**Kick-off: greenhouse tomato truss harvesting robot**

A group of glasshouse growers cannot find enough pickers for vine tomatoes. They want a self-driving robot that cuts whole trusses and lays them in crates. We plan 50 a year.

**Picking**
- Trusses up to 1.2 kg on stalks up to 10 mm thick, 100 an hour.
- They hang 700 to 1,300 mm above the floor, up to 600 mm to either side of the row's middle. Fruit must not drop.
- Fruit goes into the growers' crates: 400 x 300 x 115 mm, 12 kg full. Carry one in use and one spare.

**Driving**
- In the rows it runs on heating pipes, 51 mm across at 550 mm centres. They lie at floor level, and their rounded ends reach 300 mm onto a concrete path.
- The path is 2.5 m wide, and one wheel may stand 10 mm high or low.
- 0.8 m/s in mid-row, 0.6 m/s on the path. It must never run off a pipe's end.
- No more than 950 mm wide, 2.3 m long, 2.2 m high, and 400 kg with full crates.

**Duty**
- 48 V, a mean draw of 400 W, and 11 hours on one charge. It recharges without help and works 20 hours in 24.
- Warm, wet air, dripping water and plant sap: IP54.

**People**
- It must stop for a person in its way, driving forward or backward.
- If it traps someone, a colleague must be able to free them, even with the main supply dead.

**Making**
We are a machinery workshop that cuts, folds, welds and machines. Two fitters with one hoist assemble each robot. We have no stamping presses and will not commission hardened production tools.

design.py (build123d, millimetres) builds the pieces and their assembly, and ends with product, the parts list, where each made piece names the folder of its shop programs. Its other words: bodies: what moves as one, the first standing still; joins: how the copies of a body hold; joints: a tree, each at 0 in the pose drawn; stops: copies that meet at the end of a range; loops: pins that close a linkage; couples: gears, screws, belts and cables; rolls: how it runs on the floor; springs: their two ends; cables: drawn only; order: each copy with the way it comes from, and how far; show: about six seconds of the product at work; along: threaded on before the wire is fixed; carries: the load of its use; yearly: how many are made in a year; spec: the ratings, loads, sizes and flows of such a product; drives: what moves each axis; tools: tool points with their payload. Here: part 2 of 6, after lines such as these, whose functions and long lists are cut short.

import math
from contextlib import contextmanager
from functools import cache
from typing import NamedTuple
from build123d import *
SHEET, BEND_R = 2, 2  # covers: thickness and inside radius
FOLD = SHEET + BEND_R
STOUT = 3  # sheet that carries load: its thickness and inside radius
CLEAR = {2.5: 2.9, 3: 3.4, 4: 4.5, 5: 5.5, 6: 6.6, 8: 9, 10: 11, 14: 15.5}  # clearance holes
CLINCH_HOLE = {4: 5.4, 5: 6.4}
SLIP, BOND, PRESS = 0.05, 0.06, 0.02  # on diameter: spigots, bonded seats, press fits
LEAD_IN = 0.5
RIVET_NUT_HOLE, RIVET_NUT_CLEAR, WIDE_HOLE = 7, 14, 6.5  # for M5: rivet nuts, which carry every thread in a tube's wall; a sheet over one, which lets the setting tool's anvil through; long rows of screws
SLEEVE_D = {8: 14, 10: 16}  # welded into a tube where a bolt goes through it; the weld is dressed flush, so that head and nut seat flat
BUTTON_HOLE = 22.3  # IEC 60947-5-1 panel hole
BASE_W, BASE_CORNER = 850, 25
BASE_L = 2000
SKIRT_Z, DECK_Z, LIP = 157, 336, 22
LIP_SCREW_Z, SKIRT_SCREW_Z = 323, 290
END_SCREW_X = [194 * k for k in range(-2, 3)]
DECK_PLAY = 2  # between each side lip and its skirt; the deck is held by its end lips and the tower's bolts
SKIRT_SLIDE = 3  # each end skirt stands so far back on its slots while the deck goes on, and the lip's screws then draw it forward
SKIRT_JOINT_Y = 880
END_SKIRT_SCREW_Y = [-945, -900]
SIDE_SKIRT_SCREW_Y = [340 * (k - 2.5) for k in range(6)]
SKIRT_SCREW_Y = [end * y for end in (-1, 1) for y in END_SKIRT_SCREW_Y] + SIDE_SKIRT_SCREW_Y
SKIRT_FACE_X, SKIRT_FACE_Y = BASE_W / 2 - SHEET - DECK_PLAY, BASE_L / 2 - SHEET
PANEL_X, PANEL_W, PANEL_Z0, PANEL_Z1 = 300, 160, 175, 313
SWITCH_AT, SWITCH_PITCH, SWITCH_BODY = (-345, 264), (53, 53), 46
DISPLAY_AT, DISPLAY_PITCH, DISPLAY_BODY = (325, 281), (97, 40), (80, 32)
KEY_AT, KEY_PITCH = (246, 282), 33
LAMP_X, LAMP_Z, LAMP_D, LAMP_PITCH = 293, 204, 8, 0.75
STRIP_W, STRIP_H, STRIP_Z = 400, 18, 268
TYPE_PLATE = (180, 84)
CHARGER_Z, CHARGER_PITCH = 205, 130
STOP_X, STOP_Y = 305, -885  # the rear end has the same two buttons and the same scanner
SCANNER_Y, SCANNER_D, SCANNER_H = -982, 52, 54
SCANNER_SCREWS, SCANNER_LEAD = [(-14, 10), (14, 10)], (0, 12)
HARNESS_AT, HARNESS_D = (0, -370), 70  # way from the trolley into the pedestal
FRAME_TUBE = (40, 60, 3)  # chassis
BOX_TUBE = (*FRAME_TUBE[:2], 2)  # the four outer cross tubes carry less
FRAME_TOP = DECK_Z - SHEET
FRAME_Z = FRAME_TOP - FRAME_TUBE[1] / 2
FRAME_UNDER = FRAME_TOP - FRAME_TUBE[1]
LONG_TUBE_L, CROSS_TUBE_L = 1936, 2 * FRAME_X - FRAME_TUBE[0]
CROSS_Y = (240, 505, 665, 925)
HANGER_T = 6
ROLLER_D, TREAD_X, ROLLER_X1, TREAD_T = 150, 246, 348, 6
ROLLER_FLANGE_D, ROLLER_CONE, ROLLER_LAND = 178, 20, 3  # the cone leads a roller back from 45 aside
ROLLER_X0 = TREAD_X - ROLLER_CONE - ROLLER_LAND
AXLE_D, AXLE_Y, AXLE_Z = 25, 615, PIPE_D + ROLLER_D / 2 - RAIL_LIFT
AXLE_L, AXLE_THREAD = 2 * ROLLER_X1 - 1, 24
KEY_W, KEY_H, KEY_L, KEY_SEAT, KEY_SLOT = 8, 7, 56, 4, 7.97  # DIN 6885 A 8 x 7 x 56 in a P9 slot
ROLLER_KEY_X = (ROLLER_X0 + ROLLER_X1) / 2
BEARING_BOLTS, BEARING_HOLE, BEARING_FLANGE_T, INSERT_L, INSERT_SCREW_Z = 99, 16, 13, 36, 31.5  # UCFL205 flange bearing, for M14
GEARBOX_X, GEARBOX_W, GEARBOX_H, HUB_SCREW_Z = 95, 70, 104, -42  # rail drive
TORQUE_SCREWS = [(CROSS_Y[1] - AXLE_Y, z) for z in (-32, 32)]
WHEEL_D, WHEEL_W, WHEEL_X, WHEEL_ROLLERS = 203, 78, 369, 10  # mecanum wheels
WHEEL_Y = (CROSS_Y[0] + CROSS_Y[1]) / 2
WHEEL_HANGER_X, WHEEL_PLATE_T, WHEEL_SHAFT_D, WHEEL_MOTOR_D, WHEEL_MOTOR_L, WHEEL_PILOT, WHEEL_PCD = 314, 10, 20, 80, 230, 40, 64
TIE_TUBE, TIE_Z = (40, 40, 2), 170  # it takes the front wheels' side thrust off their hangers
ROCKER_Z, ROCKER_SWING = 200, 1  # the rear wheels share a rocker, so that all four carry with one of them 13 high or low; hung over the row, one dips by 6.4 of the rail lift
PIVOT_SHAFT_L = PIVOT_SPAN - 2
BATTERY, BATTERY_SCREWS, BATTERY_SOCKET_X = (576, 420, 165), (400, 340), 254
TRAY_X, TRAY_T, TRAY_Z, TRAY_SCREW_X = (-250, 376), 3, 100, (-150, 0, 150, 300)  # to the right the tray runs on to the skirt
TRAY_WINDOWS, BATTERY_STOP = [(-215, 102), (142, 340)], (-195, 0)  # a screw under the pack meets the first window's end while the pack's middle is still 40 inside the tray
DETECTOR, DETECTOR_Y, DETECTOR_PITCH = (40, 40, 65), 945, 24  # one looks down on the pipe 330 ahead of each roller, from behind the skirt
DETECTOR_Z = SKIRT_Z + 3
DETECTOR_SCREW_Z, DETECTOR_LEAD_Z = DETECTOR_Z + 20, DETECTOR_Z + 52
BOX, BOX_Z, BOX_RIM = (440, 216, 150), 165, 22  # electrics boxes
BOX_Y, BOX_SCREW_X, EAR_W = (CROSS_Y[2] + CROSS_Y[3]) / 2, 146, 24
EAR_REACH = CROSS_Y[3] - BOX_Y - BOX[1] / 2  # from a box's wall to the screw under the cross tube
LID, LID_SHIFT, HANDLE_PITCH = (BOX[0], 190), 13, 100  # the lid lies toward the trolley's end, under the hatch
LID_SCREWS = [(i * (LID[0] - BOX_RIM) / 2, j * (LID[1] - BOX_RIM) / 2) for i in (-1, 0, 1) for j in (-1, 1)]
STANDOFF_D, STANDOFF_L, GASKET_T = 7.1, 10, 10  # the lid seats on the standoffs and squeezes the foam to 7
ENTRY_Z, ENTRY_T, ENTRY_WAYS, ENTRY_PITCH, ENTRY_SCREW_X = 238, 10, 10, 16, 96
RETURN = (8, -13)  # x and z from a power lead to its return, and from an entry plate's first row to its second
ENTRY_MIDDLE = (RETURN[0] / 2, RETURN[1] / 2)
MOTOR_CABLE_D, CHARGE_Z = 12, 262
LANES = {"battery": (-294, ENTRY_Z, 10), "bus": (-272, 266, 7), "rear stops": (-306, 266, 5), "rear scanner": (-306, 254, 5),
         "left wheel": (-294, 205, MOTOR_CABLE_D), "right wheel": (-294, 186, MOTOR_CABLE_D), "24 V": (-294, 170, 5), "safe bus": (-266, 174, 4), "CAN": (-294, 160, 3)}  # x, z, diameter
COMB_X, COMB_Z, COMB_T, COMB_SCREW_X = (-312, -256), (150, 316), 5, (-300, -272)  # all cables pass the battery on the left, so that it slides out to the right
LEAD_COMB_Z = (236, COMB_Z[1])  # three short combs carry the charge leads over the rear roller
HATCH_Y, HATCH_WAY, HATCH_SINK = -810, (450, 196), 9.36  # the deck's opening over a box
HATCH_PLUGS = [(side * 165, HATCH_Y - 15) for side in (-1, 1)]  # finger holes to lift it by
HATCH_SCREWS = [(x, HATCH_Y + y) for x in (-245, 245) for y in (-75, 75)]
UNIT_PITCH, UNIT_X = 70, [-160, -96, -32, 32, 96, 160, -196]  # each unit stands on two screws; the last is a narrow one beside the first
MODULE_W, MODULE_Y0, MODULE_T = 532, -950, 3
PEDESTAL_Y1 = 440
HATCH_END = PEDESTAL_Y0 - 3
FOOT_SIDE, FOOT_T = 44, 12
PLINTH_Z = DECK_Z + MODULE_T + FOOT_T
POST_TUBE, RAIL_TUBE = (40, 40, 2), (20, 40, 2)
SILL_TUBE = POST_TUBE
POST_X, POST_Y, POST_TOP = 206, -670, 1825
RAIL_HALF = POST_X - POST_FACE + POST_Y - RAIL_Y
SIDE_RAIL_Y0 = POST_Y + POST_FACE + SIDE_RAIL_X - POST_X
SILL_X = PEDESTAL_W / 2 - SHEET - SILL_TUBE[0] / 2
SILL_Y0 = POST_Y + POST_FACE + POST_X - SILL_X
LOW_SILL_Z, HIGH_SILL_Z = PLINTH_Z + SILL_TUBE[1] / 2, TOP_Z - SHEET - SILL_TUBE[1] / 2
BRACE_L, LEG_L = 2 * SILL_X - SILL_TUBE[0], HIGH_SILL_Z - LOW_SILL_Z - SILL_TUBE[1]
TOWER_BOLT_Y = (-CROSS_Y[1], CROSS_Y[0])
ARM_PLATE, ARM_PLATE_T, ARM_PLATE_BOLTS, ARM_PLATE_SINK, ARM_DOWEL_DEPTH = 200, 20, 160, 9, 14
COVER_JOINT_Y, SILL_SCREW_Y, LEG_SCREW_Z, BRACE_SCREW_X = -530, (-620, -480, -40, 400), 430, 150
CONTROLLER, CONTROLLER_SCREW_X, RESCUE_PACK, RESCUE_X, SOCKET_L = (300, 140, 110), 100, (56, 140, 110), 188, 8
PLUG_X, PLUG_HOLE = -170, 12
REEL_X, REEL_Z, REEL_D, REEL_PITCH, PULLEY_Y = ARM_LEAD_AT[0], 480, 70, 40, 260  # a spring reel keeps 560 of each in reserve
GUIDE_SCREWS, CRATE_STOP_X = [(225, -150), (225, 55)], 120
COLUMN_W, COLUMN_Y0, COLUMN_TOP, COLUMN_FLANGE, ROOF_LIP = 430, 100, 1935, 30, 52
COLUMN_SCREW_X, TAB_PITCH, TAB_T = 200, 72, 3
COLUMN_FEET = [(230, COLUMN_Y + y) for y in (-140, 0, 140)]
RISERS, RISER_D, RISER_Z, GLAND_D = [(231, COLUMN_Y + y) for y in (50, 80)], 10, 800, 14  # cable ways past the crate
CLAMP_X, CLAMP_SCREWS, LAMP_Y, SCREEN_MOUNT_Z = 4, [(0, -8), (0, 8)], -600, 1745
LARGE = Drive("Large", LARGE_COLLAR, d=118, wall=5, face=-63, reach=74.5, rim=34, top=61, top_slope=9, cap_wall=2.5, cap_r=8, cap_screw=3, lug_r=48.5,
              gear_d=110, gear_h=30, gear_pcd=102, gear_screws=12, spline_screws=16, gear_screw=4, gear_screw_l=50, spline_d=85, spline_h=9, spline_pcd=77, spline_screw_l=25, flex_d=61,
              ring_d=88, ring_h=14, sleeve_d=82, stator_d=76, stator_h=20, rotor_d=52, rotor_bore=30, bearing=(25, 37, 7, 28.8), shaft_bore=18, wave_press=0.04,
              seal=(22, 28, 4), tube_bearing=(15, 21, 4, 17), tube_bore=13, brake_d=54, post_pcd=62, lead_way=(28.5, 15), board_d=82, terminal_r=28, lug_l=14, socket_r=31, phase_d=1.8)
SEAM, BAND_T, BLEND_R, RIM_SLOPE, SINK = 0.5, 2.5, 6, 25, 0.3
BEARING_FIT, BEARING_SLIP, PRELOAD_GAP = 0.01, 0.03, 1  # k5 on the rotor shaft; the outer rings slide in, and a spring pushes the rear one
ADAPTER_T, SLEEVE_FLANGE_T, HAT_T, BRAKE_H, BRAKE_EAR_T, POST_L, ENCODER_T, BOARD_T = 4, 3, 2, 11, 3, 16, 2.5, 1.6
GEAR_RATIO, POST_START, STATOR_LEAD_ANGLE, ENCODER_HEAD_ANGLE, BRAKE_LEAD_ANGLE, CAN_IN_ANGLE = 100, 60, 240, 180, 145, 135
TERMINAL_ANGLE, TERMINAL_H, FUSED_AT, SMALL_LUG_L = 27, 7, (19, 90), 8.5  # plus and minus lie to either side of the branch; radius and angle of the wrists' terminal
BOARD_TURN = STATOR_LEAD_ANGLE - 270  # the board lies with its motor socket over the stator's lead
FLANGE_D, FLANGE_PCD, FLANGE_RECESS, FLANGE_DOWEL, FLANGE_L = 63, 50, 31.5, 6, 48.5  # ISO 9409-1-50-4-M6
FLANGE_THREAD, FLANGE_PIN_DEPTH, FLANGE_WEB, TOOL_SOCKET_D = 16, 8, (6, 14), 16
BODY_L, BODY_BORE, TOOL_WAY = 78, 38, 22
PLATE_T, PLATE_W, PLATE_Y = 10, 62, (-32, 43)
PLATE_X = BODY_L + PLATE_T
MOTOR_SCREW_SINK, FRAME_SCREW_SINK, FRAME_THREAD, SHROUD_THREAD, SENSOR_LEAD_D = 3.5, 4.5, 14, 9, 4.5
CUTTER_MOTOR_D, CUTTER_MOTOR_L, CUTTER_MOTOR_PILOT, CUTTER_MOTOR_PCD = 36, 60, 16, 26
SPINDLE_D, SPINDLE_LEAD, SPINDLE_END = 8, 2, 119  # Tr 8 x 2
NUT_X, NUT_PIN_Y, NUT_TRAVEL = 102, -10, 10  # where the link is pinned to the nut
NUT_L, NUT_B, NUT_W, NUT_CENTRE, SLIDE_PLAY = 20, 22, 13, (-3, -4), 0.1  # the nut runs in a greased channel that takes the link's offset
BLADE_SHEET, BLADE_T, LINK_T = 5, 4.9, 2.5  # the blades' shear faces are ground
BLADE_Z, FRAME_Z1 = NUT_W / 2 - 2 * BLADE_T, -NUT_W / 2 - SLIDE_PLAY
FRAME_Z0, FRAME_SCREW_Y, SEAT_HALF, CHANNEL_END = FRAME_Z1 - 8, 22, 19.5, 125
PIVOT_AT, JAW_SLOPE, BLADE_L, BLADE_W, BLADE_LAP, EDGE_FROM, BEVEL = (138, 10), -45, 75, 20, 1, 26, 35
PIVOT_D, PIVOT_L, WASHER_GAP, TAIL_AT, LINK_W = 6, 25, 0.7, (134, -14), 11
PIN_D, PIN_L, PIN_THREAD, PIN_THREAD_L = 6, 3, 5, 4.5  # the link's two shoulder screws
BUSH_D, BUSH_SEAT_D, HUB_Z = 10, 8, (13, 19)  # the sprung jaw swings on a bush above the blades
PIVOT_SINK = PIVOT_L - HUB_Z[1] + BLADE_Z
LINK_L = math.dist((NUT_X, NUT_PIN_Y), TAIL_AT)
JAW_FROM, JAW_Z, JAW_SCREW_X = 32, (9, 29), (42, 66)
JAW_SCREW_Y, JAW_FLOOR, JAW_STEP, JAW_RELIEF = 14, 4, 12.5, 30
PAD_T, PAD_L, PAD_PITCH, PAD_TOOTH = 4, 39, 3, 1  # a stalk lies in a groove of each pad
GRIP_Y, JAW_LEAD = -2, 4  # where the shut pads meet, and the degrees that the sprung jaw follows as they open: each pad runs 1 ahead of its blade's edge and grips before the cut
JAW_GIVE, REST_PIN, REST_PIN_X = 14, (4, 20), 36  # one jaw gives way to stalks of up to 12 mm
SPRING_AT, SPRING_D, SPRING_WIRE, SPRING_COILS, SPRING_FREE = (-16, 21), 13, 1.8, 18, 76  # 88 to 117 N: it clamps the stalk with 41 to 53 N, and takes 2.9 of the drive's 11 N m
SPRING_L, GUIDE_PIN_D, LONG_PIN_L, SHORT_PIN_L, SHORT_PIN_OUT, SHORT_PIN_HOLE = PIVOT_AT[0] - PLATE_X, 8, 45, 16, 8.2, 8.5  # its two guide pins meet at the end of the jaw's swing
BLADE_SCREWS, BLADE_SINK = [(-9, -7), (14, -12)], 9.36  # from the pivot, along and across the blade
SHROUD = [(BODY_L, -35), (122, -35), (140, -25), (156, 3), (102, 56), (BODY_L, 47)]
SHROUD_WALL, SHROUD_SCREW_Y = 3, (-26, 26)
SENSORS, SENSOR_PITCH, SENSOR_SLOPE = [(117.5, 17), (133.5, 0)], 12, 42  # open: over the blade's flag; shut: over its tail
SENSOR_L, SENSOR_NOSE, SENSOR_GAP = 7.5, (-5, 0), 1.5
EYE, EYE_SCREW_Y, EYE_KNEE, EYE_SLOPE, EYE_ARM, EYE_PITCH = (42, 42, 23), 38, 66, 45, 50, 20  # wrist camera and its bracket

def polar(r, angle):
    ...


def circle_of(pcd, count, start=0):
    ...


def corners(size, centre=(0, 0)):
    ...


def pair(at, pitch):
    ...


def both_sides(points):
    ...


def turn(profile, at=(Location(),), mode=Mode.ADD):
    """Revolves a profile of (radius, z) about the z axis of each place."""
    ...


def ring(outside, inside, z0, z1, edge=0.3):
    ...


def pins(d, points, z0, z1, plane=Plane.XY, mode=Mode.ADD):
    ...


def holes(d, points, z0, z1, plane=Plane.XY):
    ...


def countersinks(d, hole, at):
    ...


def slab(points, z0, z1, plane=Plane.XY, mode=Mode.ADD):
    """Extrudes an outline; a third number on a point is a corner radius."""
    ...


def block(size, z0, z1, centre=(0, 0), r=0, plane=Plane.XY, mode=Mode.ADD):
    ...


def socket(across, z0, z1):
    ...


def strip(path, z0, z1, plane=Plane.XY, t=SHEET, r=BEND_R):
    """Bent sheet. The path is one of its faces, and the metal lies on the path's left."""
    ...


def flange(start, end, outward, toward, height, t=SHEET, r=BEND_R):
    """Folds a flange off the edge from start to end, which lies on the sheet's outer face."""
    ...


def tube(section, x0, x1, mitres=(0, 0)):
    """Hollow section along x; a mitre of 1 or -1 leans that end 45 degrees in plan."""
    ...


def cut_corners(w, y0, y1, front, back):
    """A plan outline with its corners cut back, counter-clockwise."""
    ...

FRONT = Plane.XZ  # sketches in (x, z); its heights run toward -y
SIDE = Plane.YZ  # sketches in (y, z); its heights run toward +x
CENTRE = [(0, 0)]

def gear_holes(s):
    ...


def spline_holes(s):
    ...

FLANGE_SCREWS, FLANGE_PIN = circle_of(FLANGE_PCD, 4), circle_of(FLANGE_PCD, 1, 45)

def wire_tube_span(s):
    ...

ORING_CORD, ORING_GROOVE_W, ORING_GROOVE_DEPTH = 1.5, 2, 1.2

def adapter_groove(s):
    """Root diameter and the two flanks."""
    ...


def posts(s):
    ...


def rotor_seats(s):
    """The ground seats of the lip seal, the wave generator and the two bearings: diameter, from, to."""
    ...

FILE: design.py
def rotor_shaft_profile(s, stock=0):
    (nose, tip, _), (hub, z0, wave_top), (journal, _, front_top), (_, _, rear_top) = rotor_seats(s)
    bore, nose, hub, journal, top = s.bearing[0], nose / 2 + stock, hub / 2 + stock, journal / 2 + stock, s.shaft_top
    shoulder, rotor_top, seat, collar = bore / 2 + 1, s.stator_z + s.stator_h, (s.rotor_bore - BOND) / 2, s.rotor_bore / 2 + 1.5
    brake, cup, cup_floor = (bore - BOND) / 2, (s.tube_bearing[1] + BEARING_SLIP) / 2, top - s.tube_bearing[2]
    return [(s.shaft_bore / 2, tip, SINK), (nose, tip, LEAD_IN), (nose, z0), (hub, z0, SINK), (hub, wave_top), (journal, wave_top, 0.2), (journal, front_top), (shoulder, front_top), (shoulder, s.stator_z - 2), (collar, s.stator_z - 2),
            (collar, s.stator_z), (seat, s.stator_z), (seat, rotor_top, 0.2), (shoulder, rotor_top), (shoulder, s.rear_bearing_z), (journal, s.rear_bearing_z), (journal, rear_top), (brake, rear_top + LEAD_IN), (brake, top, SINK),
            (cup, top, SINK), (cup, cup_floor), (s.shaft_bore / 2, cup_floor)]


@cache
def make_rotor_shaft(s):
    with BuildPart() as shaft:
        turn(rotor_shaft_profile(s))
    return shaft.part


def encoder_head_r(s):
    return s.tube_d / 2 + 7.6


def terminals(s):
    """Plus and minus."""
    return [polar(s.terminal_r, side * TERMINAL_ANGLE) for side in (1, -1)]


def can_sockets(s):
    """The radii of the sockets for the pair that comes up the wire tube, and for the one that goes round the board's edge."""
    return s.tube_d / 2 + 7, s.board_d / 2 - 4.3


def board_holes(s):
    return circle_of(s.post_pcd, 3, POST_START - BOARD_TURN)


@cache
def make_driver_board(s):
    with BuildPart() as board:
        pins(s.board_d, CENTRE, 0, BOARD_T)
        holes(s.tube_d, CENTRE, 0, BOARD_T)
        holes(3.2, board_holes(s), 0, BOARD_T)
        if s is LARGE:
            holes(3, [(0, -s.socket_r - 4.32)], 0, BOARD_T)  # for the peg of the motor's socket, Micro-Fit 43045
    return board.part


@cache
def make_stator(s):
    with BuildPart() as stator:
        ring(s.stator_d, s.rotor_d + 1, s.stator_z, s.stator_z + s.stator_h)
        ring(s.stator_d - 6, s.rotor_d + 4, s.stator_z - 2.5, s.stator_z + s.stator_h + 3, 1)  # end turns
    return stator.part


@cache
def make_rotor(s):
    with BuildPart() as rotor:
        ring(s.rotor_d, s.rotor_bore, s.stator_z, s.stator_z + s.stator_h)
    return rotor.part


@cache
def make_bearing_inner(size):
    with BuildPart() as inner:
        ring(size[3], size[0], 0, size[2], 0.2)
    return inner.part


@cache
def make_bearing_outer(size):
    with BuildPart() as outer:
        ring(size[1], size[3] + 0.5, 0, size[2], 0.2)
    return outer.part


def preload_spring_size(s):
    return s.bearing[1] - 0.4, s.bearing[1] - 4


@cache
def make_preload_spring(s):
    """Its waves are drawn as a cone, a little higher than its gap"""
    outside, inside = preload_spring_size(s)
    with BuildPart() as spring:
        turn([(inside / 2, -0.1), (outside / 2, PRELOAD_GAP - 0.2), (outside / 2, PRELOAD_GAP + 0.1), (inside / 2, 0.2)])
    return spring.part


@cache
def make_flexspline(s):
    r, hat, mouth = s.flex_d / 2, s.gear_top - HAT_T, s.face + 2
    with BuildPart() as flexspline:
        turn([(r, mouth), (r + 0.6, mouth), (r + 0.6, hat), ((s.gear_d - SLIP) / 2, hat), ((s.gear_d - SLIP) / 2, s.gear_top, SINK), (r, s.gear_top)])
        holes(CLEAR[s.gear_screw], gear_holes(s), hat, s.gear_top)
    return flexspline.part


@cache
def make_circular_spline(s):
    with BuildPart() as spline:
        ring(s.spline_d, s.flex_d + 1.6, s.face + 1, s.face + 1 + s.spline_h)
        holes(CLEAR[s.gear_screw], spline_holes(s), s.face, s.gear_top)
    return spline.part


@cache
def make_wave_generator(s):
    with BuildPart() as wave:
        ring(s.flex_d - 0.2, s.bearing[0] - 1, s.face + 2, s.face + 2 + s.spline_h)
    return wave.part


@cache
def make_crossed_roller_outer(s):
    with BuildPart() as outer:
        ring(s.gear_d - SLIP, s.spline_d + 0.4, s.gear_top - s.gear_h, s.gear_top - HAT_T)
        holes(CLEAR[s.gear_screw], gear_holes(s), s.face, s.gear_top)
    return outer.part


def crossed_roller_span(s):
    return s.face + 1 + s.spline_h, s.gear_top - HAT_T - SEAM


@cache
def make_crossed_roller_inner(s):
    with BuildPart() as inner:
        ring(s.spline_d, s.flex_d + 3, *crossed_roller_span(s))
        holes(s.gear_screw, spline_holes(s), *crossed_roller_span(s))
    return inner.part


@cache
def make_brake(s):
    with BuildPart() as brake:
        ring(s.brake_d, s.bearing[0] + 5.5, s.end, s.end + BRAKE_H)
        for k in range(3):
            slab([(s.brake_d / 2 - 3, -4), (s.post_pcd / 2 + 4, -4, 3), (s.post_pcd / 2 + 4, 4, 3), (s.brake_d / 2 - 3, 4)], s.end, s.end + BRAKE_EAR_T, Plane(Rot(0, 0, POST_START + 120 * k)))
        holes(CLEAR[3], posts(s), s.end, s.end + BRAKE_EAR_T)
    return brake.part


@cache
def make_brake_hub(s):
    with BuildPart() as hub:
        bore, _, width, neck = s.bearing
        foot, body, seat, step_z = s.rear_bearing_z + width, bore / 2 + 2.5, bore / 2 + 1, s.shaft_top - ENCODER_T
        turn([(bore / 2, foot, 0.2), (neck / 2, foot), (neck / 2, s.end + SEAM), (body, s.end + SEAM), (body, step_z), (seat, step_z), (seat, s.shaft_top, 0.2), (bore / 2, s.shaft_top, 0.2)])
    return hub.part


@cache
def make_motor_encoder_ring(s):
    with BuildPart() as encoder:
        ring(s.tube_d + 20, s.bearing[0] + 2 + BOND, s.shaft_top - ENCODER_T, s.shaft_top)
    return encoder.part


@cache
def make_output_encoder_ring(s):
    top = wire_tube_span(s)[1]
    with BuildPart() as encoder:
        ring(s.tube_d + 8, s.tube_d + PRESS, top - ENCODER_T, top)
        ring(s.tube_bearing[3], s.tube_d + PRESS, s.shaft_top, top, 0.1)  # its neck stops on the bearing
    return encoder.part


@cache
def make_encoder_head():
    """Under the board: it reads the motor's ring below it and the output's ring beside it."""
    with BuildPart() as head:
        block((6, 10), -4, 0, r=1)
    return head.part


@cache
def make_adapter_seal(s):
    with BuildPart() as seal:
        Torus(adapter_groove(s)[0] / 2 + ORING_CORD / 2, ORING_CORD / 2)
    return seal.part


@cache
def make_board_post():
    with BuildPart() as post:
        with BuildSketch():
            RegularPolygon(2.75, 6, major_radius=False, rotation=30)
        extrude(amount=POST_L)
        pins(3, CENTRE, -10, 0)
        holes(3, CENTRE, POST_L - 7, POST_L)
    return post.part


# ---------------------------------------------------------------- cutter
BLADE = Pos(*PIVOT_AT) * Rot(0, 0, JAW_SLOPE)  # x along the edge from the pivot, y toward the moving blade
CUTTER_MOTOR_SCREWS = circle_of(CUTTER_MOTOR_PCD, 4, 45)
FRAME_SCREWS = [(y, (FRAME_Z0 + FRAME_Z1) / 2) for y in (-FRAME_SCREW_Y, FRAME_SCREW_Y)]
EYE_SCREWS = [(EYE_SCREW_Y, z) for z in (-EYE_PITCH / 2, EYE_PITCH / 2)]


def flat(place, point):
    return tuple((place * Pos(*point)).position)[:2]


def tool_body_profile():
    spigot = (FLANGE_RECESS - SLIP) / 2
    return [(TOOL_WAY / 2, -5), (spigot, -5, LEAD_IN), (spigot, 0), (FLANGE_D / 2, 0, 1), (FLANGE_D / 2, BODY_L, LEAD_IN), (BODY_BORE / 2, BODY_L, LEAD_IN), (BODY_BORE / 2, 8), (TOOL_WAY / 2, 8)]


@cache
def make_tool_body():
    with BuildPart() as body:
        turn(tool_body_profile())
        holes(CLEAR[6], FLANGE_SCREWS, 0, BODY_L)
        holes(FLANGE_DOWEL + 0.1, [(x, -y) for x, y in FLANGE_PIN], 0, FLANGE_PIN_DEPTH)
    return body.part


def motor_plate_outline():
    return [(PLATE_Y[0], -PLATE_W / 2, 3), (PLATE_Y[1], -PLATE_W / 2, 3), (PLATE_Y[1], PLATE_W / 2, 3), (PLATE_Y[0], PLATE_W / 2, 3)]


@cache
def make_motor_plate():
    with BuildPart() as plate:
        slab(motor_plate_outline(), 0, PLATE_T)
        holes(CUTTER_MOTOR_PILOT, CENTRE, 0, PLATE_T)
        holes(CLEAR[6], FLANGE_SCREWS, 0, PLATE_T)
        holes(CLEAR[3], CUTTER_MOTOR_SCREWS, 0, PLATE_T)
        holes(6, CUTTER_MOTOR_SCREWS, PLATE_T - MOTOR_SCREW_SINK, PLATE_T)
        holes(CLEAR[4], FRAME_SCREWS, 0, PLATE_T)
        holes(8, FRAME_SCREWS, 0, FRAME_SCREW_SINK)
        holes(3, EYE_SCREWS, 0, PLATE_T)
        holes(SENSOR_LEAD_D, [SENSOR_LEAD], 0, PLATE_T)
        holes(GUIDE_PIN_D, [SPRING_AT], 0, PLATE_T)
        for side in (-1, 1):
            holes(3, [(y, PLATE_T / 2) for y in SHROUD_SCREW_Y], side * PLATE_W / 2 - SHROUD_THREAD, side * PLATE_W / 2 + SHROUD_THREAD, FRONT)
    return plate.part


SENSOR_LEAD = (EYE_SCREW_Y - 2, 21)


def cutter_frame_outline():
    return [(PLATE_X, -28), (126, -28, 8), (150, -10, 6), (150, 12, 6), (130, 28, 8), (PLATE_X, 28)]


def blade_seat_outline():
    return [(PLATE_X, -SEAT_HALF), (134, -SEAT_HALF, 3), (148, -8, 3), (148, 10, 3), (138, SEAT_HALF, 3), (PLATE_X, SEAT_HALF)]


def nut_channel_outline():
    y0, y1 = (NUT_CENTRE[1] + side * (NUT_B / 2 + SLIDE_PLAY) for side in (-1, 1))
    return [(BODY_L, y0, 6.5), (CHANNEL_END, y0, 6.5), (CHANNEL_END, y1, 6.5), (BODY_L, y1, 6.5)]


@cache
def make_cutter_frame():
    with BuildPart() as frame:
        slab(cutter_frame_outline(), FRAME_Z0, FRAME_Z1)
        slab(blade_seat_outline(), FRAME_Z1, BLADE_Z)
        slab(nut_channel_outline(), FRAME_Z1, BLADE_Z, mode=Mode.SUBTRACT)
        holes(5, [PIVOT_AT], FRAME_Z0, BLADE_Z)
        holes(PIVOT_D, [PIVOT_AT], BLADE_Z - PIVOT_SINK, BLADE_Z)
        holes(4, [flat(BLADE, p) for p in BLADE_SCREWS], FRAME_Z0, BLADE_Z)
        holes(4, FRAME_SCREWS, PLATE_X, PLATE_X + FRAME_THREAD, SIDE)
    return frame.part


JAW_SCREWS = [(x, JAW_SCREW_Y) for x in JAW_SCREW_X]


def bevel(side):
    """Grinds the edge: the flat side stays in the shear plane, z = 0."""
    run = BLADE_T / math.tan(math.radians(BEVEL))
    slab([(-side * BLADE_LAP, 0), (side * (run - BLADE_LAP), side * BLADE_T), (-side * BLADE_LAP, side * BLADE_T)], EDGE_FROM - 1, BLADE_L + 1, SIDE, Mode.SUBTRACT)


@cache
def make_fixed_blade():
    with BuildPart() as blade:
        slab([(-16, -BLADE_W + 8, 4), (-2, -BLADE_W, 6), (BLADE_L, -BLADE_W, 2), (BLADE_L, BLADE_LAP), (EDGE_FROM, BLADE_LAP), (EDGE_FROM, -5, 1.5), (EDGE_FROM - 4, -5, 1.5), (EDGE_FROM - 4, -2, 1), (18, -2, 2), (8, 8, 6), (-16, 8, 4)], -BLADE_T, 0)
        holes(PIVOT_D, CENTRE, -BLADE_T, 0)
        holes(CLEAR[4], BLADE_SCREWS, -BLADE_T, 0)
        countersinks(BLADE_SINK, CLEAR[4], [Pos(*p) for p in BLADE_SCREWS])
        bevel(-1)
    return blade.part


TAIL = flat(BLADE.inverse(), TAIL_AT)


@cache
def make_moving_blade():
    x, y = TAIL
    with BuildPart() as blade:
        slab([(x - 9, y - 2, 4), (x + 2, y - 9, 5), (x + 9, y + 1, 4), (12, -1, 3), (16, 2, 2), (EDGE_FROM - 4, 2, 1), (EDGE_FROM - 4, 5, 1.5), (EDGE_FROM, 5, 1.5), (EDGE_FROM, -BLADE_LAP), (BLADE_L, -BLADE_LAP), (BLADE_L, BLADE_W, 2), (20, BLADE_W, 10), (0, 8, 8),
              (-27, 1, 2), (-27, -8.5, 2), (-5, -7, 4)], 0, BLADE_T)  # tail, edge, and a flag for the limit sensor
        holes(PIVOT_D, CENTRE, 0, BLADE_T)
        holes(PIN_THREAD, [TAIL], 0, BLADE_T)
        holes(3, JAW_SCREWS, 0, BLADE_T)
        bevel(1)
    return blade.part


SHEAR_Z = BLADE_Z + BLADE_T


def moving_jaw_outline():
    face = GRIP_Y + PAD_T
    return [(JAW_FROM, face, 1.5), (BLADE_L, face, 1.5), (BLADE_L, BLADE_W, 1.5), (JAW_FROM, BLADE_W, 1.5)]


BLADE_TOP = SHEAR_Z + BLADE_T


@cache
def make_moving_jaw():
    with BuildPart() as jaw:
        slab(moving_jaw_outline(), BLADE_TOP, JAW_Z[1])
        holes(CLEAR[3], JAW_SCREWS, BLADE_TOP, JAW_Z[1])
        holes(6, JAW_SCREWS, BLADE_TOP + JAW_FLOOR, JAW_Z[1])
    return jaw.part


def sprung_jaw_outline():
    face = GRIP_Y - PAD_T
    return [(-7, 7, 6), (-7, -7, 6), (7, -7, 6.5), (29, -29, 3), (38, -29, 3), (46, -14, 6.5), (BLADE_L, -14, 1.5), (BLADE_L, face, 1.5), (20, face, 6.5), (7, 7, 6)]


SPRING_SEAT = BLADE.inverse() * Pos(PIVOT_AT[0], *SPRING_AT) * Rot(0, -90, 0)  # on the jaw's slanted back, z toward the plate
JAW_HUB = (HUB_Z[0] + SLIP, HUB_Z[1] - 2 * SLIP)
REST_PIN_AT = flat(Rot(0, 0, -JAW_LEAD), (REST_PIN_X, -BLADE_W - REST_PIN[0] / 2))  # with the cutter open, it lies on the fixed blade's back


@cache
def make_sprung_jaw():
    with BuildPart() as jaw:
        slab(sprung_jaw_outline(), *JAW_Z)
        block((60, 80), JAW_Z[0], JAW_HUB[0], (JAW_RELIEF - 30, 0), mode=Mode.SUBTRACT)  # the link passes under it
        block((60, 80), JAW_HUB[1], JAW_Z[1], (JAW_STEP - 30, 0), mode=Mode.SUBTRACT)
        holes(BUSH_SEAT_D, CENTRE, *JAW_Z)
        holes(REST_PIN[0] - PRESS, [REST_PIN_AT], *JAW_Z)
        holes(GUIDE_PIN_D - PRESS, CENTRE, -SHORT_PIN_HOLE, 0, Plane(SPRING_SEAT))
    return jaw.part


def jaw_bush_profile():
    z0, bore, seat = BLADE_TOP + WASHER_GAP, PIVOT_D / 2, (BUSH_SEAT_D - SLIP) / 2
    return [(bore, z0), (BUSH_D / 2, z0, SINK), (BUSH_D / 2, HUB_Z[0]), (seat, HUB_Z[0]), (seat, HUB_Z[1], 0.2), (bore, HUB_Z[1])]


@cache
def make_jaw_bush():
    with BuildPart() as bush:
        turn(jaw_bush_profile())
    return bush.part


@cache
def make_jaw_spring():
    with BuildPart() as spring:
        pins(SPRING_D, CENTRE, 0, SPRING_L)
        holes(SPRING_D - 2 * SPRING_WIRE, CENTRE, 0, SPRING_L)
    return spring.part


@cache
def make_jaw_pad():
    teeth = [(PAD_L / 2 - k * PAD_PITCH / 2, PAD_T - PAD_TOOTH * (1 - k % 2)) for k in range(round(2 * PAD_L / PAD_PITCH) + 1)]
    with BuildPart() as pad:
        slab([(-PAD_L / 2, 0), (PAD_L / 2, 0), *teeth], (JAW_Z[0] - JAW_Z[1]) / 2, (JAW_Z[1] - JAW_Z[0]) / 2, FRONT)
    return pad.part


@cache
def make_cutter_link():
    with BuildPart() as link:
        with BuildSketch():
            with Locations((LINK_L / 2, 0)):
                SlotCenterToCenter(LINK_L, LINK_W)
        extrude(amount=LINK_T)
        holes(PIN_D, [(0, 0), (LINK_L, 0)], 0, LINK_T)
    return link.part


def sensor_screws():
    return [flat(Pos(*at) * Rot(0, 0, SENSOR_SLOPE), (x, 0)) for at in SENSORS for x in (-SENSOR_PITCH / 2, SENSOR_PITCH / 2)]


@cache
def make_shroud(side):
    """Half of the wedge, printed. Its face is z = 0 and it is open toward -z; side -1 is mirrored."""
    depth = PLATE_W / 2 + SHROUD_WALL
    with BuildPart() as shroud:
        slab([SHROUD[0], *[(*p, 4) for p in SHROUD[1:-1]], SHROUD[-1]], -depth, 0)
        chamfer([e for e in shroud.faces().sort_by(Axis.Z)[-1].edges() if e.center().X > BODY_L + 1], 1.5)
        with BuildSketch(Plane.XY.offset(-depth)):
            Polygon((BODY_L - 10, SHROUD[0][1]), *SHROUD, (BODY_L - 10, SHROUD[-1][1]), align=None)
            offset(amount=-SHROUD_WALL + 0.2, kind=Kind.INTERSECTION)
        extrude(amount=depth - SHROUD_WALL, mode=Mode.SUBTRACT)
        block((74, 62), -depth, -depth + (HUB_Z[1] + 4 if side > 0 else 1 - FRAME_Z0), (8, -2), plane=Plane(BLADE), mode=Mode.SUBTRACT)  # mouth
        holes(CLEAR[3], [(BODY_L + PLATE_T / 2, y) for y in SHROUD_SCREW_Y], -SHROUD_WALL, 0)
        if side > 0:
            holes(CLEAR[2.5], sensor_screws(), -SHROUD_WALL, 0)
            block((34, 66), -depth, -SHROUD_WALL, (29, -4), plane=Plane(BLADE), mode=Mode.SUBTRACT)  # for the jaws
        else:
            mirror(about=Plane.XZ, mode=Mode.REPLACE)
    return shroud.part


EYE_BACK = Pos(BODY_L, EYE_KNEE) * Rot(0, 0, EYE_SLOPE) * Pos(EYE_ARM - 19, 0, 0) * Rot(90, 0, 0)  # z is the way the camera looks


@cache
def make_camera_bracket():
    with BuildPart() as bracket:
        strip([(BODY_L, EYE_SCREW_Y - 5), (BODY_L, EYE_KNEE), flat(Pos(BODY_L, EYE_KNEE), polar(EYE_ARM, EYE_SLOPE))], -16, 16, t=STOUT, r=STOUT)
        holes(CLEAR[3], EYE_SCREWS, BODY_L - STOUT, BODY_L, SIDE)
        holes(CLEAR[3], [(0, -EYE_PITCH / 2), (0, EYE_PITCH / 2)], -STOUT, 0, Plane(EYE_BACK))
    return bracket.part


@cache
def make_wrist_camera():
    with BuildPart() as camera:
        block(EYE[:2], 0, EYE[2], r=5)
        holes(9, [(0, -9), (0, 9)], EYE[2] - 1, EYE[2])
        holes(3, [(0, -EYE_PITCH / 2), (0, EYE_PITCH / 2)], 0, 7)
    return camera.part


@cache
def make_cutter_motor():
    with BuildPart() as motor:
        turn([(0, -CUTTER_MOTOR_L), (CUTTER_MOTOR_D / 2, -CUTTER_MOTOR_L, 1), (CUTTER_MOTOR_D / 2, 0, SINK), ((CUTTER_MOTOR_PILOT - SLIP) / 2, 0), ((CUTTER_MOTOR_PILOT - SLIP) / 2, 4, SINK), (4.05, 4), (4.05, -20), (0, -20)])
        holes(3, CUTTER_MOTOR_SCREWS, -7, 0)
    return motor.part


@cache
def make_lead_screw():
    with BuildPart() as screw:
        turn([(0, -19.9), (SPINDLE_D / 2, -19.9), (SPINDLE_D / 2, SPINDLE_END - BODY_L, 1), (0, SPINDLE_END - BODY_L)])
    return screw.part


@cache
def make_lead_nut():
    with BuildPart() as nut:
        block((NUT_L, NUT_B), -NUT_W / 2, NUT_W / 2, NUT_CENTRE, 1)
        holes(SPINDLE_D + 0.1, CENTRE, -NUT_L, NUT_L, SIDE)
        holes(PIN_THREAD, [(0, NUT_PIN_Y)], -NUT_W / 2, NUT_W / 2)
    return nut.part


@cache
def make_limit_sensor():
    with BuildPart() as sensor:
        block((18, 8), -SENSOR_L, 0, r=1)
        pins(4, [SENSOR_NOSE], NUT_W / 2 + SENSOR_GAP - PLATE_W / 2, -SENSOR_L)
        holes(2.5, [(-SENSOR_PITCH / 2, 0), (SENSOR_PITCH / 2, 0)], -7, 0)
    return sensor.part


@cache
def make_shoulder_screw(d, shoulder, thread, length):
    with BuildPart() as screw:
        turn([(0, 3), (d / 2 + 2, 3, 0.4), (d / 2 + 2, 0), ((d - SLIP) / 2, 0), ((d - SLIP) / 2, -shoulder), (thread / 2, -shoulder), (thread / 2, -shoulder - length, 0.4), (0, -shoulder - length)])
        socket(d / 2, 1, 3)
    return screw.part


# ---------------------------------------------------------------- trolley: chassis
def wall_holes(d, points, section, side):
    """Holes at (x, z) through a tube's -y or +y wall."""
    w, _, wall = section
    holes(d, points, *sorted((-side * (w / 2 - wall), -side * w / 2)), FRONT)


@cache
def make_long_tube():
    with BuildPart() as long_tube:
        tube(FRAME_TUBE, -LONG_TUBE_L / 2, LONG_TUBE_L / 2)
        wall_holes(RIVET_NUT_HOLE, [(y, SKIRT_SCREW_Z - FRAME_Z) for y in SKIRT_SCREW_Y], FRAME_TUBE, -1)
    return long_tube.part


@cache
def make_box_tube():
    with BuildPart() as cross:
        tube(BOX_TUBE, -CROSS_TUBE_L / 2, CROSS_TUBE_L / 2)
        wall_holes(RIVET_NUT_HOLE, both_sides([(x, 0) for x in COMB_SCREW_X]), BOX_TUBE, -1)
        holes(RIVET_NUT_HOLE, pair((0, 0), 2 * BOX_SCREW_X), -BOX_TUBE[1], 0)
    return cross.part


@cache
def make_bolt_tube():
    with BuildPart() as cross:
        tube(FRAME_TUBE, -CROSS_TUBE_L / 2, CROSS_TUBE_L / 2)
        wall_holes(RIVET_NUT_HOLE, sorted(set(both_sides([(x, 0) for x in TRAY_SCREW_X + COMB_SCREW_X]))), FRAME_TUBE, -1)
        holes(SLEEVE_D[10], [(-SILL_X, 0), (SILL_X, 0)], -FRAME_TUBE[1], FRAME_TUBE[1])
    return cross.part


@cache
def make_bolt_sleeve(bolt, length):
    with BuildPart() as sleeve:
        pins(SLEEVE_D[bolt], CENTRE, -length / 2, length / 2)
        holes(CLEAR[bolt], CENTRE, -length / 2, length / 2)
    return sleeve.part


BEARING_HOLES = [(-BEARING_BOLTS / 2, 0), (BEARING_BOLTS / 2, 0)]


@cache
def make_axle_hanger():
    """Its tongue is welded between two cross tubes; the axle goes up into the slot."""
    inner, outer, under = CROSS_Y[1] + FRAME_TUBE[0] / 2 - AXLE_Y, CROSS_Y[2] - FRAME_TUBE[0] / 2 - AXLE_Y, FRAME_UNDER - AXLE_Z
    with BuildPart() as hanger:
        slab([(-68, -30, 8), (-16, -30, 3), (-16, 16, 14), (16, 16, 14), (16, -30, 3), (68, -30, 8), (68, under), (outer, under), (outer, under + 50), (inner, under + 50), (inner, under), (inner - 34, under)], 0, HANGER_T)
        holes(CLEAR[14], BEARING_HOLES, 0, HANGER_T)
        holes(70, [(-15, 95)], 0, HANGER_T)
    return hanger.part


WHEEL_MOTOR_SCREWS = circle_of(WHEEL_PCD, 4, 45)


def motor_seat():
    holes(WHEEL_PILOT + 0.3, CENTRE, 0, WHEEL_PLATE_T)
    holes(CLEAR[6], WHEEL_MOTOR_SCREWS, 0, WHEEL_PLATE_T)


@cache
def make_wheel_hanger():
    half, under = (CROSS_Y[1] - CROSS_Y[0] - FRAME_TUBE[0]) / 2, FRAME_UNDER - WHEEL_D / 2
    right = [(44, -42, 20), (half + 30, under), (half, under), (half, under + 30)]
    with BuildPart() as hanger:
        slab(right + [(-x, *rest) for x, *rest in right[::-1]], 0, WHEEL_PLATE_T)
        motor_seat()
        block((170, 76), 0, WHEEL_PLATE_T, (0, 142), 20, mode=Mode.SUBTRACT)
    return hanger.part


@cache
def make_wheel_tie():
    with BuildPart() as tie_tube:
        tube(TIE_TUBE, -WHEEL_HANGER_X, WHEEL_HANGER_X)
    return tie_tube.part


@cache
def make_rocker_beam():
    with BuildPart() as beam:
        tube(FRAME_TUBE, -WHEEL_HANGER_X, WHEEL_HANGER_X)
        holes(AXLE_D, CENTRE, -FRAME_TUBE[0], FRAME_TUBE[0], FRONT)
    return beam.part


@cache
def make_rocker_shaft():
    with BuildPart() as shaft:
        turn(shaft_profile(PIVOT_SHAFT_L))
    return shaft.part


@cache
def make_rocker_cheek():
    """Its horn meets the cross tube behind it at the end of the swing."""
    swing, horn = math.radians(ROCKER_SWING), CROSS_Y[1] - WHEEL_Y + 10
    top = (FRAME_UNDER - ROCKER_Z - (WHEEL_HANGER_X + WHEEL_PLATE_T) * math.sin(swing)) / math.cos(swing) + ROCKER_Z - WHEEL_D / 2
    with BuildPart() as cheek:
        slab([(44, -42, 20), (56, 105, 20), (horn, top - 22, 5), (horn, top, 3), (horn - 45, top, 10), (-56, 132, 20), (-44, -42, 20)], 0, WHEEL_PLATE_T)
        motor_seat()
    return cheek.part


@cache
def make_pivot_plate():
    """It is welded flat onto a cross tube's side."""
    top = FRAME_Z - ROCKER_Z
    with BuildPart() as plate:
        block((136, top + 22), 0, HANGER_T, (0, (top - 22) / 2), 8)
        holes(CLEAR[14], BEARING_HOLES, 0, HANGER_T)
    return plate.part


@cache
def make_detector_hanger():
    """It is welded under an end cross tube. The detector's plug passes its large hole."""
    root, half, under, top = CROSS_Y[3] - AXLE_Y, BOX_TUBE[0] / 2 - 2 * BOX_TUBE[2], FRAME_UNDER - AXLE_Z, DETECTOR_Z + DETECTOR[2] - AXLE_Z
    y, w, low = DETECTOR_Y - AXLE_Y, DETECTOR[0] / 2, DETECTOR_Z - AXLE_Z
    with BuildPart() as hanger:
        slab([(root - half, under), (root - half, top, 20), (y - w, low, 5), (y + w, low, 5), (y + w, top + 2, 5), (root + half, top + 8, 5), (root + half, under)], 0, STOUT)
        holes(CLEAR[4], pair((y, DETECTOR_SCREW_Z - AXLE_Z), DETECTOR_PITCH), 0, STOUT)
        holes(18, [(y, DETECTOR_LEAD_Z - AXLE_Z)], 0, STOUT)
    return hanger.part


@cache
def make_torque_plate():
    y, under = CROSS_Y[1] - AXLE_Y, FRAME_UNDER - AXLE_Z
    with BuildPart() as plate:
        slab([(y - 22, -48, 8), (y + 22, -48, 8), (y + 22, under), (y - 22, under)], 0, HANGER_T)
        holes(CLEAR[8], TORQUE_SCREWS, 0, HANGER_T)
    return plate.part


def keyway(z):
    with BuildSketch(SIDE.offset(AXLE_D / 2 - KEY_SEAT)) as seat:
        with Locations((0, z)):
            SlotOverall(KEY_L, KEY_SLOT, rotation=90)
    extrude(seat.sketch, KEY_H, mode=Mode.SUBTRACT)


def axle_keys(driven):
    return [-ROLLER_KEY_X, ROLLER_KEY_X] + [GEARBOX_X] * driven

def shaft_profile(length):
    return [(0, -length / 2), (AXLE_D / 2, -length / 2, 1), (AXLE_D / 2, length / 2, 1), (0, length / 2)]


@cache
def make_axle(driven):
    with BuildPart() as axle:
        turn(shaft_profile(AXLE_L))
        for z in axle_keys(driven):
            keyway(z)
        holes(8, CENTRE, -AXLE_L / 2, -AXLE_L / 2 + AXLE_THREAD)
        holes(8, CENTRE, AXLE_L / 2 - AXLE_THREAD, AXLE_L / 2)
    return axle.part


HUB_KEYWAY = AXLE_D / 2 + 3.3  # DIN 6885: from the axis to the floor of a hub's keyway


def roller_profile():
    bore, length, tread, rim = AXLE_D / 2, ROLLER_X1 - ROLLER_X0, TREAD_X - ROLLER_X0, ROLLER_D / 2 - TREAD_T
    return [(bore, 0, 1), (ROLLER_FLANGE_D / 2, 0, 1), (ROLLER_FLANGE_D / 2, ROLLER_LAND), (ROLLER_D / 2, tread), (rim, tread), (rim, length), (bore, length, 1)]


@cache
def make_rail_roller():
    with BuildPart() as roller:
        turn(roller_profile())
        block((HUB_KEYWAY, KEY_W), 0, ROLLER_X1 - ROLLER_X0, (HUB_KEYWAY / 2, 0), mode=Mode.SUBTRACT)
    return roller.part


@cache
def make_roller_tread():
    """Polyurethane, 90 Shore A, moulded onto the roller. It grips a wet pipe with more than the rail drive's 373 N."""
    length, tread, rim = ROLLER_X1 - ROLLER_X0, TREAD_X - ROLLER_X0, ROLLER_D / 2 - TREAD_T
    with BuildPart() as tyre:
        turn([(rim, tread), (ROLLER_D / 2, tread), (ROLLER_D / 2, length - 2), (rim, length)])
    return tyre.part


@cache
def make_battery_tray():
    y, top = CROSS_Y[0] - FRAME_TUBE[0] / 2, FRAME_Z + 16
    with BuildPart() as tray:
        strip([(-y, top), (-y, TRAY_Z), (y, TRAY_Z), (y, top)], *TRAY_X, SIDE, TRAY_T, TRAY_T)
        holes(CLEAR[5], [(x, FRAME_Z) for x in TRAY_SCREW_X], -y, y, FRONT)
        holes(CLEAR[8], corners(BATTERY_SCREWS), TRAY_Z, TRAY_Z + TRAY_T)
        for x0, x1 in TRAY_WINDOWS:
            block((x1 - x0, BATTERY_SCREWS[1] - 40), TRAY_Z, TRAY_Z + TRAY_T, ((x0 + x1) / 2, 0), 20, mode=Mode.SUBTRACT)
        for k in (-1, 0, 1):
            block((160, 135), -y, y, (sum(TRAY_X) / 2 + 200 * k, (TRAY_Z + top) / 2), 20, FRONT, Mode.SUBTRACT)
    return tray.part


def unit_screws(x, y=0):
    return [(x, y - UNIT_PITCH / 2), (x, y + UNIT_PITCH / 2)]


def with_return(x, z, d):
    return [(x, z, d), (x + RETURN[0], z + RETURN[1], d)]


@cache
def make_comb(short):
    """Each cable snaps in from an edge, through a slot a little narrower than itself."""
    z0, z1 = LEAD_COMB_Z if short else COMB_Z
    left, right = [LANES["rear stops"], LANES["rear scanner"]], with_return(LANES["battery"][0], CHARGE_Z, LANES["battery"][2])
    if not short:
        left, right = left + with_return(*LANES["battery"]) + [LANES[name] for name in ("left wheel", "right wheel", "24 V", "CAN")], with_return(*LANES["bus"]) + [LANES["safe bus"]]
    with BuildPart() as comb:
        block((COMB_X[1] - COMB_X[0], z1 - z0), 0, COMB_T, (sum(COMB_X) / 2, (z0 + z1) / 2), 3)
        holes(CLEAR[5], [(x, FRAME_Z) for x in COMB_SCREW_X], 0, COMB_T)
        for edge, lanes in zip(COMB_X, (left, right)):
            for x, z, d in lanes:
                holes(d + 0.5, [(x, z)], 0, COMB_T)
                block((2 * abs(edge - x), 0.85 * d), 0, COMB_T, (edge, z), mode=Mode.SUBTRACT)
    return comb.part


BOX_WALL_H = BOX[2] - STOUT
ENTRY_SCREWS = pair(ENTRY_MIDDLE, 2 * ENTRY_SCREW_X)


@cache
def make_box_trough():
    """Floor and long walls. The ends and the rim are welded to it all round."""
    w, d, level = BOX[0] - 2 * SHEET, BOX[1], ENTRY_Z - BOX_Z
    with BuildPart() as trough:
        strip([(-d / 2, BOX_WALL_H), (-d / 2, 0), (d / 2, 0), (d / 2, BOX_WALL_H)], -w / 2, w / 2, SIDE)
        holes(CLINCH_HOLE[4], [(x, level + z) for x, z in ENTRY_SCREWS], -d, d, FRONT)
        block((ENTRY_WAYS * ENTRY_PITCH + RETURN[0], 30), -d, d, (ENTRY_MIDDLE[0], level + ENTRY_MIDDLE[1]), 3, FRONT, Mode.SUBTRACT)
        holes(CLEAR[4], [p for x in UNIT_X for p in unit_screws(x)], 0, SHEET)
    return trough.part


@cache
def make_box_end():
    half = BOX[1] / 2
    with BuildPart() as end:
        slab([(-half, 0, FOLD), (half, 0, FOLD), (half, BOX_WALL_H), (-half, BOX_WALL_H)], 0, SHEET)
    return end.part


@cache
def make_box_ear():
    with BuildPart() as ear:
        strip([(EAR_REACH + 10, 0), (0, 0), (0, -24)], -EAR_W / 2, EAR_W / 2, SIDE, STOUT, STOUT)
        holes(CLEAR[5], [(0, EAR_REACH)], -STOUT, 0)
    return ear.part


LID_WAY = (LID[0] - 2 * BOX_RIM, LID[1] - 2 * BOX_RIM)


@cache
def make_box_rim():
    with BuildPart() as rim:
        block(BOX[:2], 0, STOUT, (0, LID_SHIFT))
        block(LID_WAY, 0, STOUT, r=5, mode=Mode.SUBTRACT)
        holes(STANDOFF_D, LID_SCREWS, 0, STOUT)
    return rim.part


@cache
def make_box_gasket():
    with BuildPart() as gasket:
        block(LID, 0, GASKET_T, r=3)
        block(LID_WAY, 0, GASKET_T, r=5, mode=Mode.SUBTRACT)
        holes(STANDOFF_D, LID_SCREWS, 0, GASKET_T)
    return gasket.part


@cache
def make_box_lid():
    with BuildPart() as lid:
        block(LID, 0, STOUT, r=3)
        holes(CLEAR[4], LID_SCREWS + pair((0, 0), HANDLE_PITCH), 0, STOUT)
    return lid.part


# ---------------------------------------------------------------- trolley: skin
TOWER_BOLTS = [(x, y) for y in TOWER_BOLT_Y for x in (-SILL_X, SILL_X)]
STOPS_AT = [(-STOP_X, STOP_Y), (STOP_X, STOP_Y)]


def lipped(outline, z, toward, height):
    """A sheet whose outer face lies at z, with a lip folded off each edge of a counter-clockwise outline."""
    ways = [(Vector(b) - Vector(a)).normalized() for a, b in zip(outline, outline[1:] + outline[:1])]
    inner = [Vector(*p, z) + Vector(0, 0, 1).cross(a + b) * (FOLD / (1 + a.dot(b))) for p, a, b in zip(outline, ways[-1:] + ways, ways)]
    slab([(p.X, p.Y) for p in inner], *sorted((z, z + toward * SHEET)))
    for a, b, way in zip(inner, inner[1:] + inner[:1], ways):
        flange(a + way, b - way, way.cross(Vector(0, 0, 1)), (0, 0, toward), height)


@cache
def make_deck():
    with BuildPart() as deck:
        lipped(cut_corners(BASE_W, -BASE_L / 2, BASE_L / 2, BASE_CORNER, BASE_CORNER), DECK_Z, -1, LIP)
        holes(CLEAR[5], [(x, LIP_SCREW_Z) for x in END_SCREW_X], -BASE_L, BASE_L, FRONT)
        holes(12, TOWER_BOLTS, FRAME_TOP, DECK_Z)
        holes(HARNESS_D, [HARNESS_AT], FRAME_TOP, DECK_Z)
        for end in (-1, 1):
            holes(BUTTON_HOLE, [(x, end * y) for x, y in STOPS_AT], FRAME_TOP, DECK_Z)
            holes(CLEAR[3], [(x, end * (SCANNER_Y + y)) for x, y in SCANNER_SCREWS], FRAME_TOP, DECK_Z)
            holes(8, [(SCANNER_LEAD[0], end * (SCANNER_Y + SCANNER_LEAD[1]))], FRAME_TOP, DECK_Z)
            block(HATCH_WAY, FRAME_TOP, DECK_Z, (0, end * HATCH_Y), 4, mode=Mode.SUBTRACT)
            holes(CLINCH_HOLE[4], [(x, end * y) for x, y in HATCH_SCREWS], FRAME_TOP, DECK_Z)
    return deck.part


SKIRT_TOP = FRAME_TOP - BEND_R - 0.5
STRIP_LEAD_AT = (STRIP_W / 2 - 15, STRIP_Z - 2)


def panel_cuts(side, z0, z1, plane, screw_hole):
    """What goes through a black panel and the skirt behind it."""
    holes(LAMP_D + 0.4, [(side * LAMP_X, LAMP_Z)], z0, z1, plane)
    if side < 0:
        holes(SWITCH_BODY + 1, [SWITCH_AT], z0, z1, plane)
        holes(screw_hole, corners(SWITCH_PITCH, SWITCH_AT), z0, z1, plane)
    else:
        holes(BUTTON_HOLE, [KEY_AT], z0, z1, plane)
        block([v + 1 for v in DISPLAY_BODY], z0, z1, DISPLAY_AT, 1, plane, Mode.SUBTRACT)
        holes(screw_hole, corners(DISPLAY_PITCH, DISPLAY_AT) + pair(KEY_AT, KEY_PITCH), z0, z1, plane)


@cache
def make_end_skirt(front):
    x, y, corner = SKIRT_FACE_X, SKIRT_FACE_Y, BASE_CORNER - DECK_PLAY
    with BuildPart() as skirt:
        strip([(-x, -SKIRT_JOINT_Y), (-x, corner - y), (corner - x, -y), (x - corner, -y), (x, corner - y), (x, -SKIRT_JOINT_Y)], SKIRT_Z, SKIRT_TOP)
        holes(CLINCH_HOLE[5], [(u, LIP_SCREW_Z) for u in END_SCREW_X], y - SHEET, y, FRONT)
        with BuildSketch(SIDE):
            with Locations(*[(u, SKIRT_SCREW_Z) for u in END_SKIRT_SCREW_Y]):
                SlotCenterToCenter(2 * SKIRT_SLIDE, CLEAR[5])
        extrude(amount=x, both=True, mode=Mode.SUBTRACT)
        holes(6, [STRIP_LEAD_AT], y - SHEET, y, FRONT)
        if front:
            for side in (-1, 1):
                panel_cuts(side, y - SHEET, y, FRONT, CLINCH_HOLE[4])
        else:
            holes(CLEAR[5], [(u, CHARGER_Z) for u in (-CHARGER_PITCH / 2, CHARGER_PITCH / 2)], y - SHEET, y, FRONT)
            holes(30, [(0, CHARGER_Z)], y - SHEET, y, FRONT)
    return skirt.part


@cache
def make_side_skirt():
    x, half = SKIRT_FACE_X, SKIRT_JOINT_Y - SKIRT_SLIDE - 1
    with BuildPart() as skirt:
        strip([(x - 9, SKIRT_Z), (x, SKIRT_Z), (x, SKIRT_TOP)], -half, half, FRONT)
        holes(WIDE_HOLE, [(y, SKIRT_SCREW_Z) for y in SIDE_SKIRT_SCREW_Y], x - SHEET, x, SIDE)
    return skirt.part


@cache
def make_black_panel(side):
    with BuildPart() as panel:
        block((PANEL_W, PANEL_Z1 - PANEL_Z0), 0, SHEET, (side * PANEL_X, (PANEL_Z0 + PANEL_Z1) / 2), 2)
        panel_cuts(side, 0, SHEET, Plane.XY, CLEAR[4])
    return panel.part


@cache
def make_type_plate():
    with BuildPart() as plate:
        block(TYPE_PLATE, 0, 1, r=2)
    return plate.part


@cache
def make_module_plate():
    y0, y1 = HATCH_END + 1, PEDESTAL_Y1 + 25
    with BuildPart() as plate:
        block((MODULE_W, y1 - y0), 0, MODULE_T, (0, (y0 + y1) / 2), 4)
        holes(12, TOWER_BOLTS, 0, MODULE_T)
        holes(HARNESS_D, [HARNESS_AT], 0, MODULE_T)
        block((340, 660), 0, MODULE_T, (0, 50), 20, mode=Mode.SUBTRACT)
    return plate.part


@cache
def make_hatch():
    """The front one carries the module plate on to its edge. The rear one is."""
    with BuildPart() as hatch:
        block((MODULE_W, HATCH_END - MODULE_Y0), 0, MODULE_T, (0, (HATCH_END + MODULE_Y0) / 2), 4)
        holes(CLEAR[4], HATCH_SCREWS, 0, MODULE_T)
        holes(PLUG_HOLE, HATCH_PLUGS, 0, MODULE_T)
        countersinks(HATCH_SINK, CLEAR[4], [Pos(*p, MODULE_T) for p in HATCH_SCREWS])
    return hatch.part


# ---------------------------------------------------------------- tower: welded frame
POST_LENGTH = POST_TOP - SHEET - PLINTH_Z
POST_PLACES = [Pos(x, POST_Y, PLINTH_Z) * Rot(0, 0, -45) * Rot(0, -90, 0) for x in (-POST_X, POST_X)]


@cache
def make_post():
    with BuildPart() as post:
        tube(POST_TUBE, 0, POST_LENGTH)
        wall_holes(RIVET_NUT_HOLE, [(SCREEN_MOUNT_Z - PLINTH_Z, 0)], POST_TUBE, -1)
    return post.part


@cache
def make_post_cap():
    with BuildPart() as cap:
        block(POST_TUBE[:2], 0, SHEET, r=2 * POST_TUBE[2])
    return cap.part


@cache
def make_cross_rail(top):
    """Mitred at both ends to meet the posts' slanted faces."""
    with BuildPart() as rail:
        tube(RAIL_TUBE, -RAIL_HALF, RAIL_HALF, (1, -1))
        wall_holes(*((RIVET_NUT_HOLE, [(CLAMP_X, z) for _, z in CLAMP_SCREWS]) if top else (PLUG_HOLE, [(PLUG_X, 0)])), RAIL_TUBE, -1)
    return rail.part


@cache
def make_side_rail():
    with BuildPart() as rail:
        tube(RAIL_TUBE, SIDE_RAIL_Y0, COLUMN_Y0 - TAB_T, (-1, 0))
        wall_holes(RIVET_NUT_HOLE, [(LAMP_Y, 0)], RAIL_TUBE, 1)
    return rail.part


@cache
def make_rail_tab():
    with BuildPart() as tab:
        block((34, TAB_PITCH + 18), 0, TAB_T, (-3, 0), 3)
        holes(4.8, [(0, -TAB_PITCH / 2), (0, TAB_PITCH / 2)], 0, TAB_T)
    return tab.part


@cache
def make_low_sill():
    with BuildPart() as sill:
        tube(SILL_TUBE, SILL_Y0, PEDESTAL_Y1, (1, 0))
        holes(CLEAR[10], [(y, 0) for y in TOWER_BOLT_Y], -SILL_TUBE[1], SILL_TUBE[1])  # a bolt's tip stands in each
    return sill.part


@cache
def make_high_sill(side):
    with BuildPart() as sill:
        tube(SILL_TUBE, SILL_Y0, PEDESTAL_Y1, (1, 0))
        wall_holes(RIVET_NUT_HOLE, [(y, 0) for y in SILL_SCREW_Y], SILL_TUBE, -1)
        holes(RIVET_NUT_HOLE, [(y, SILL_X - x) for x, y in GUIDE_SCREWS + COLUMN_FEET], *sorted((0, side * SILL_TUBE[1])))
        holes(RISER_D, [(y, SILL_X - x) for x, y in RISERS], -SILL_TUBE[1], SILL_TUBE[1])
    return sill.part


@cache
def make_leg():
    with BuildPart() as leg:
        tube(SILL_TUBE, 0, LEG_L)
        wall_holes(RIVET_NUT_HOLE, [(LEG_SCREW_Z - LOW_SILL_Z - SILL_TUBE[1] / 2, 0)], SILL_TUBE, -1)
    return leg.part


@cache
def make_brace():
    with BuildPart() as brace:
        tube(SILL_TUBE, -BRACE_L / 2, BRACE_L / 2)
        wall_holes(RIVET_NUT_HOLE, [(-BRACE_SCREW_X, 0), (BRACE_SCREW_X, 0)], SILL_TUBE, 1)
        holes(RIVET_NUT_HOLE, pair((0, 0), 2 * CRATE_STOP_X), 0, SILL_TUBE[1])
    return brace.part


@cache
def make_arm_bearer():
    with BuildPart() as bearer:
        tube(SILL_TUBE, -BRACE_L / 2, BRACE_L / 2)
        holes(SLEEVE_D[8], [(-ARM_PLATE_BOLTS / 2, 0), (ARM_PLATE_BOLTS / 2, 0)], -SILL_TUBE[1], SILL_TUBE[1])
    return bearer.part


@cache
def make_pulley_hanger():
    """It is welded flat onto the left sill's inner side."""
    top = HIGH_SILL_Z - REEL_Z
    with BuildPart() as hanger:
        block((36, top + 18), 0, STOUT, (0, (top - 18) / 2), 6)
        holes(CLEAR[8], CENTRE, 0, STOUT)
    return hanger.part


@cache
def make_tower_foot():
    with BuildPart() as foot:
        block((FOOT_SIDE, FOOT_SIDE), 0, FOOT_T, r=3)
        holes(10, CENTRE, 0, FOOT_T)
    return foot.part


CONTROLLER_SCREWS = unit_screws(-CONTROLLER_SCREW_X) + unit_screws(CONTROLLER_SCREW_X)
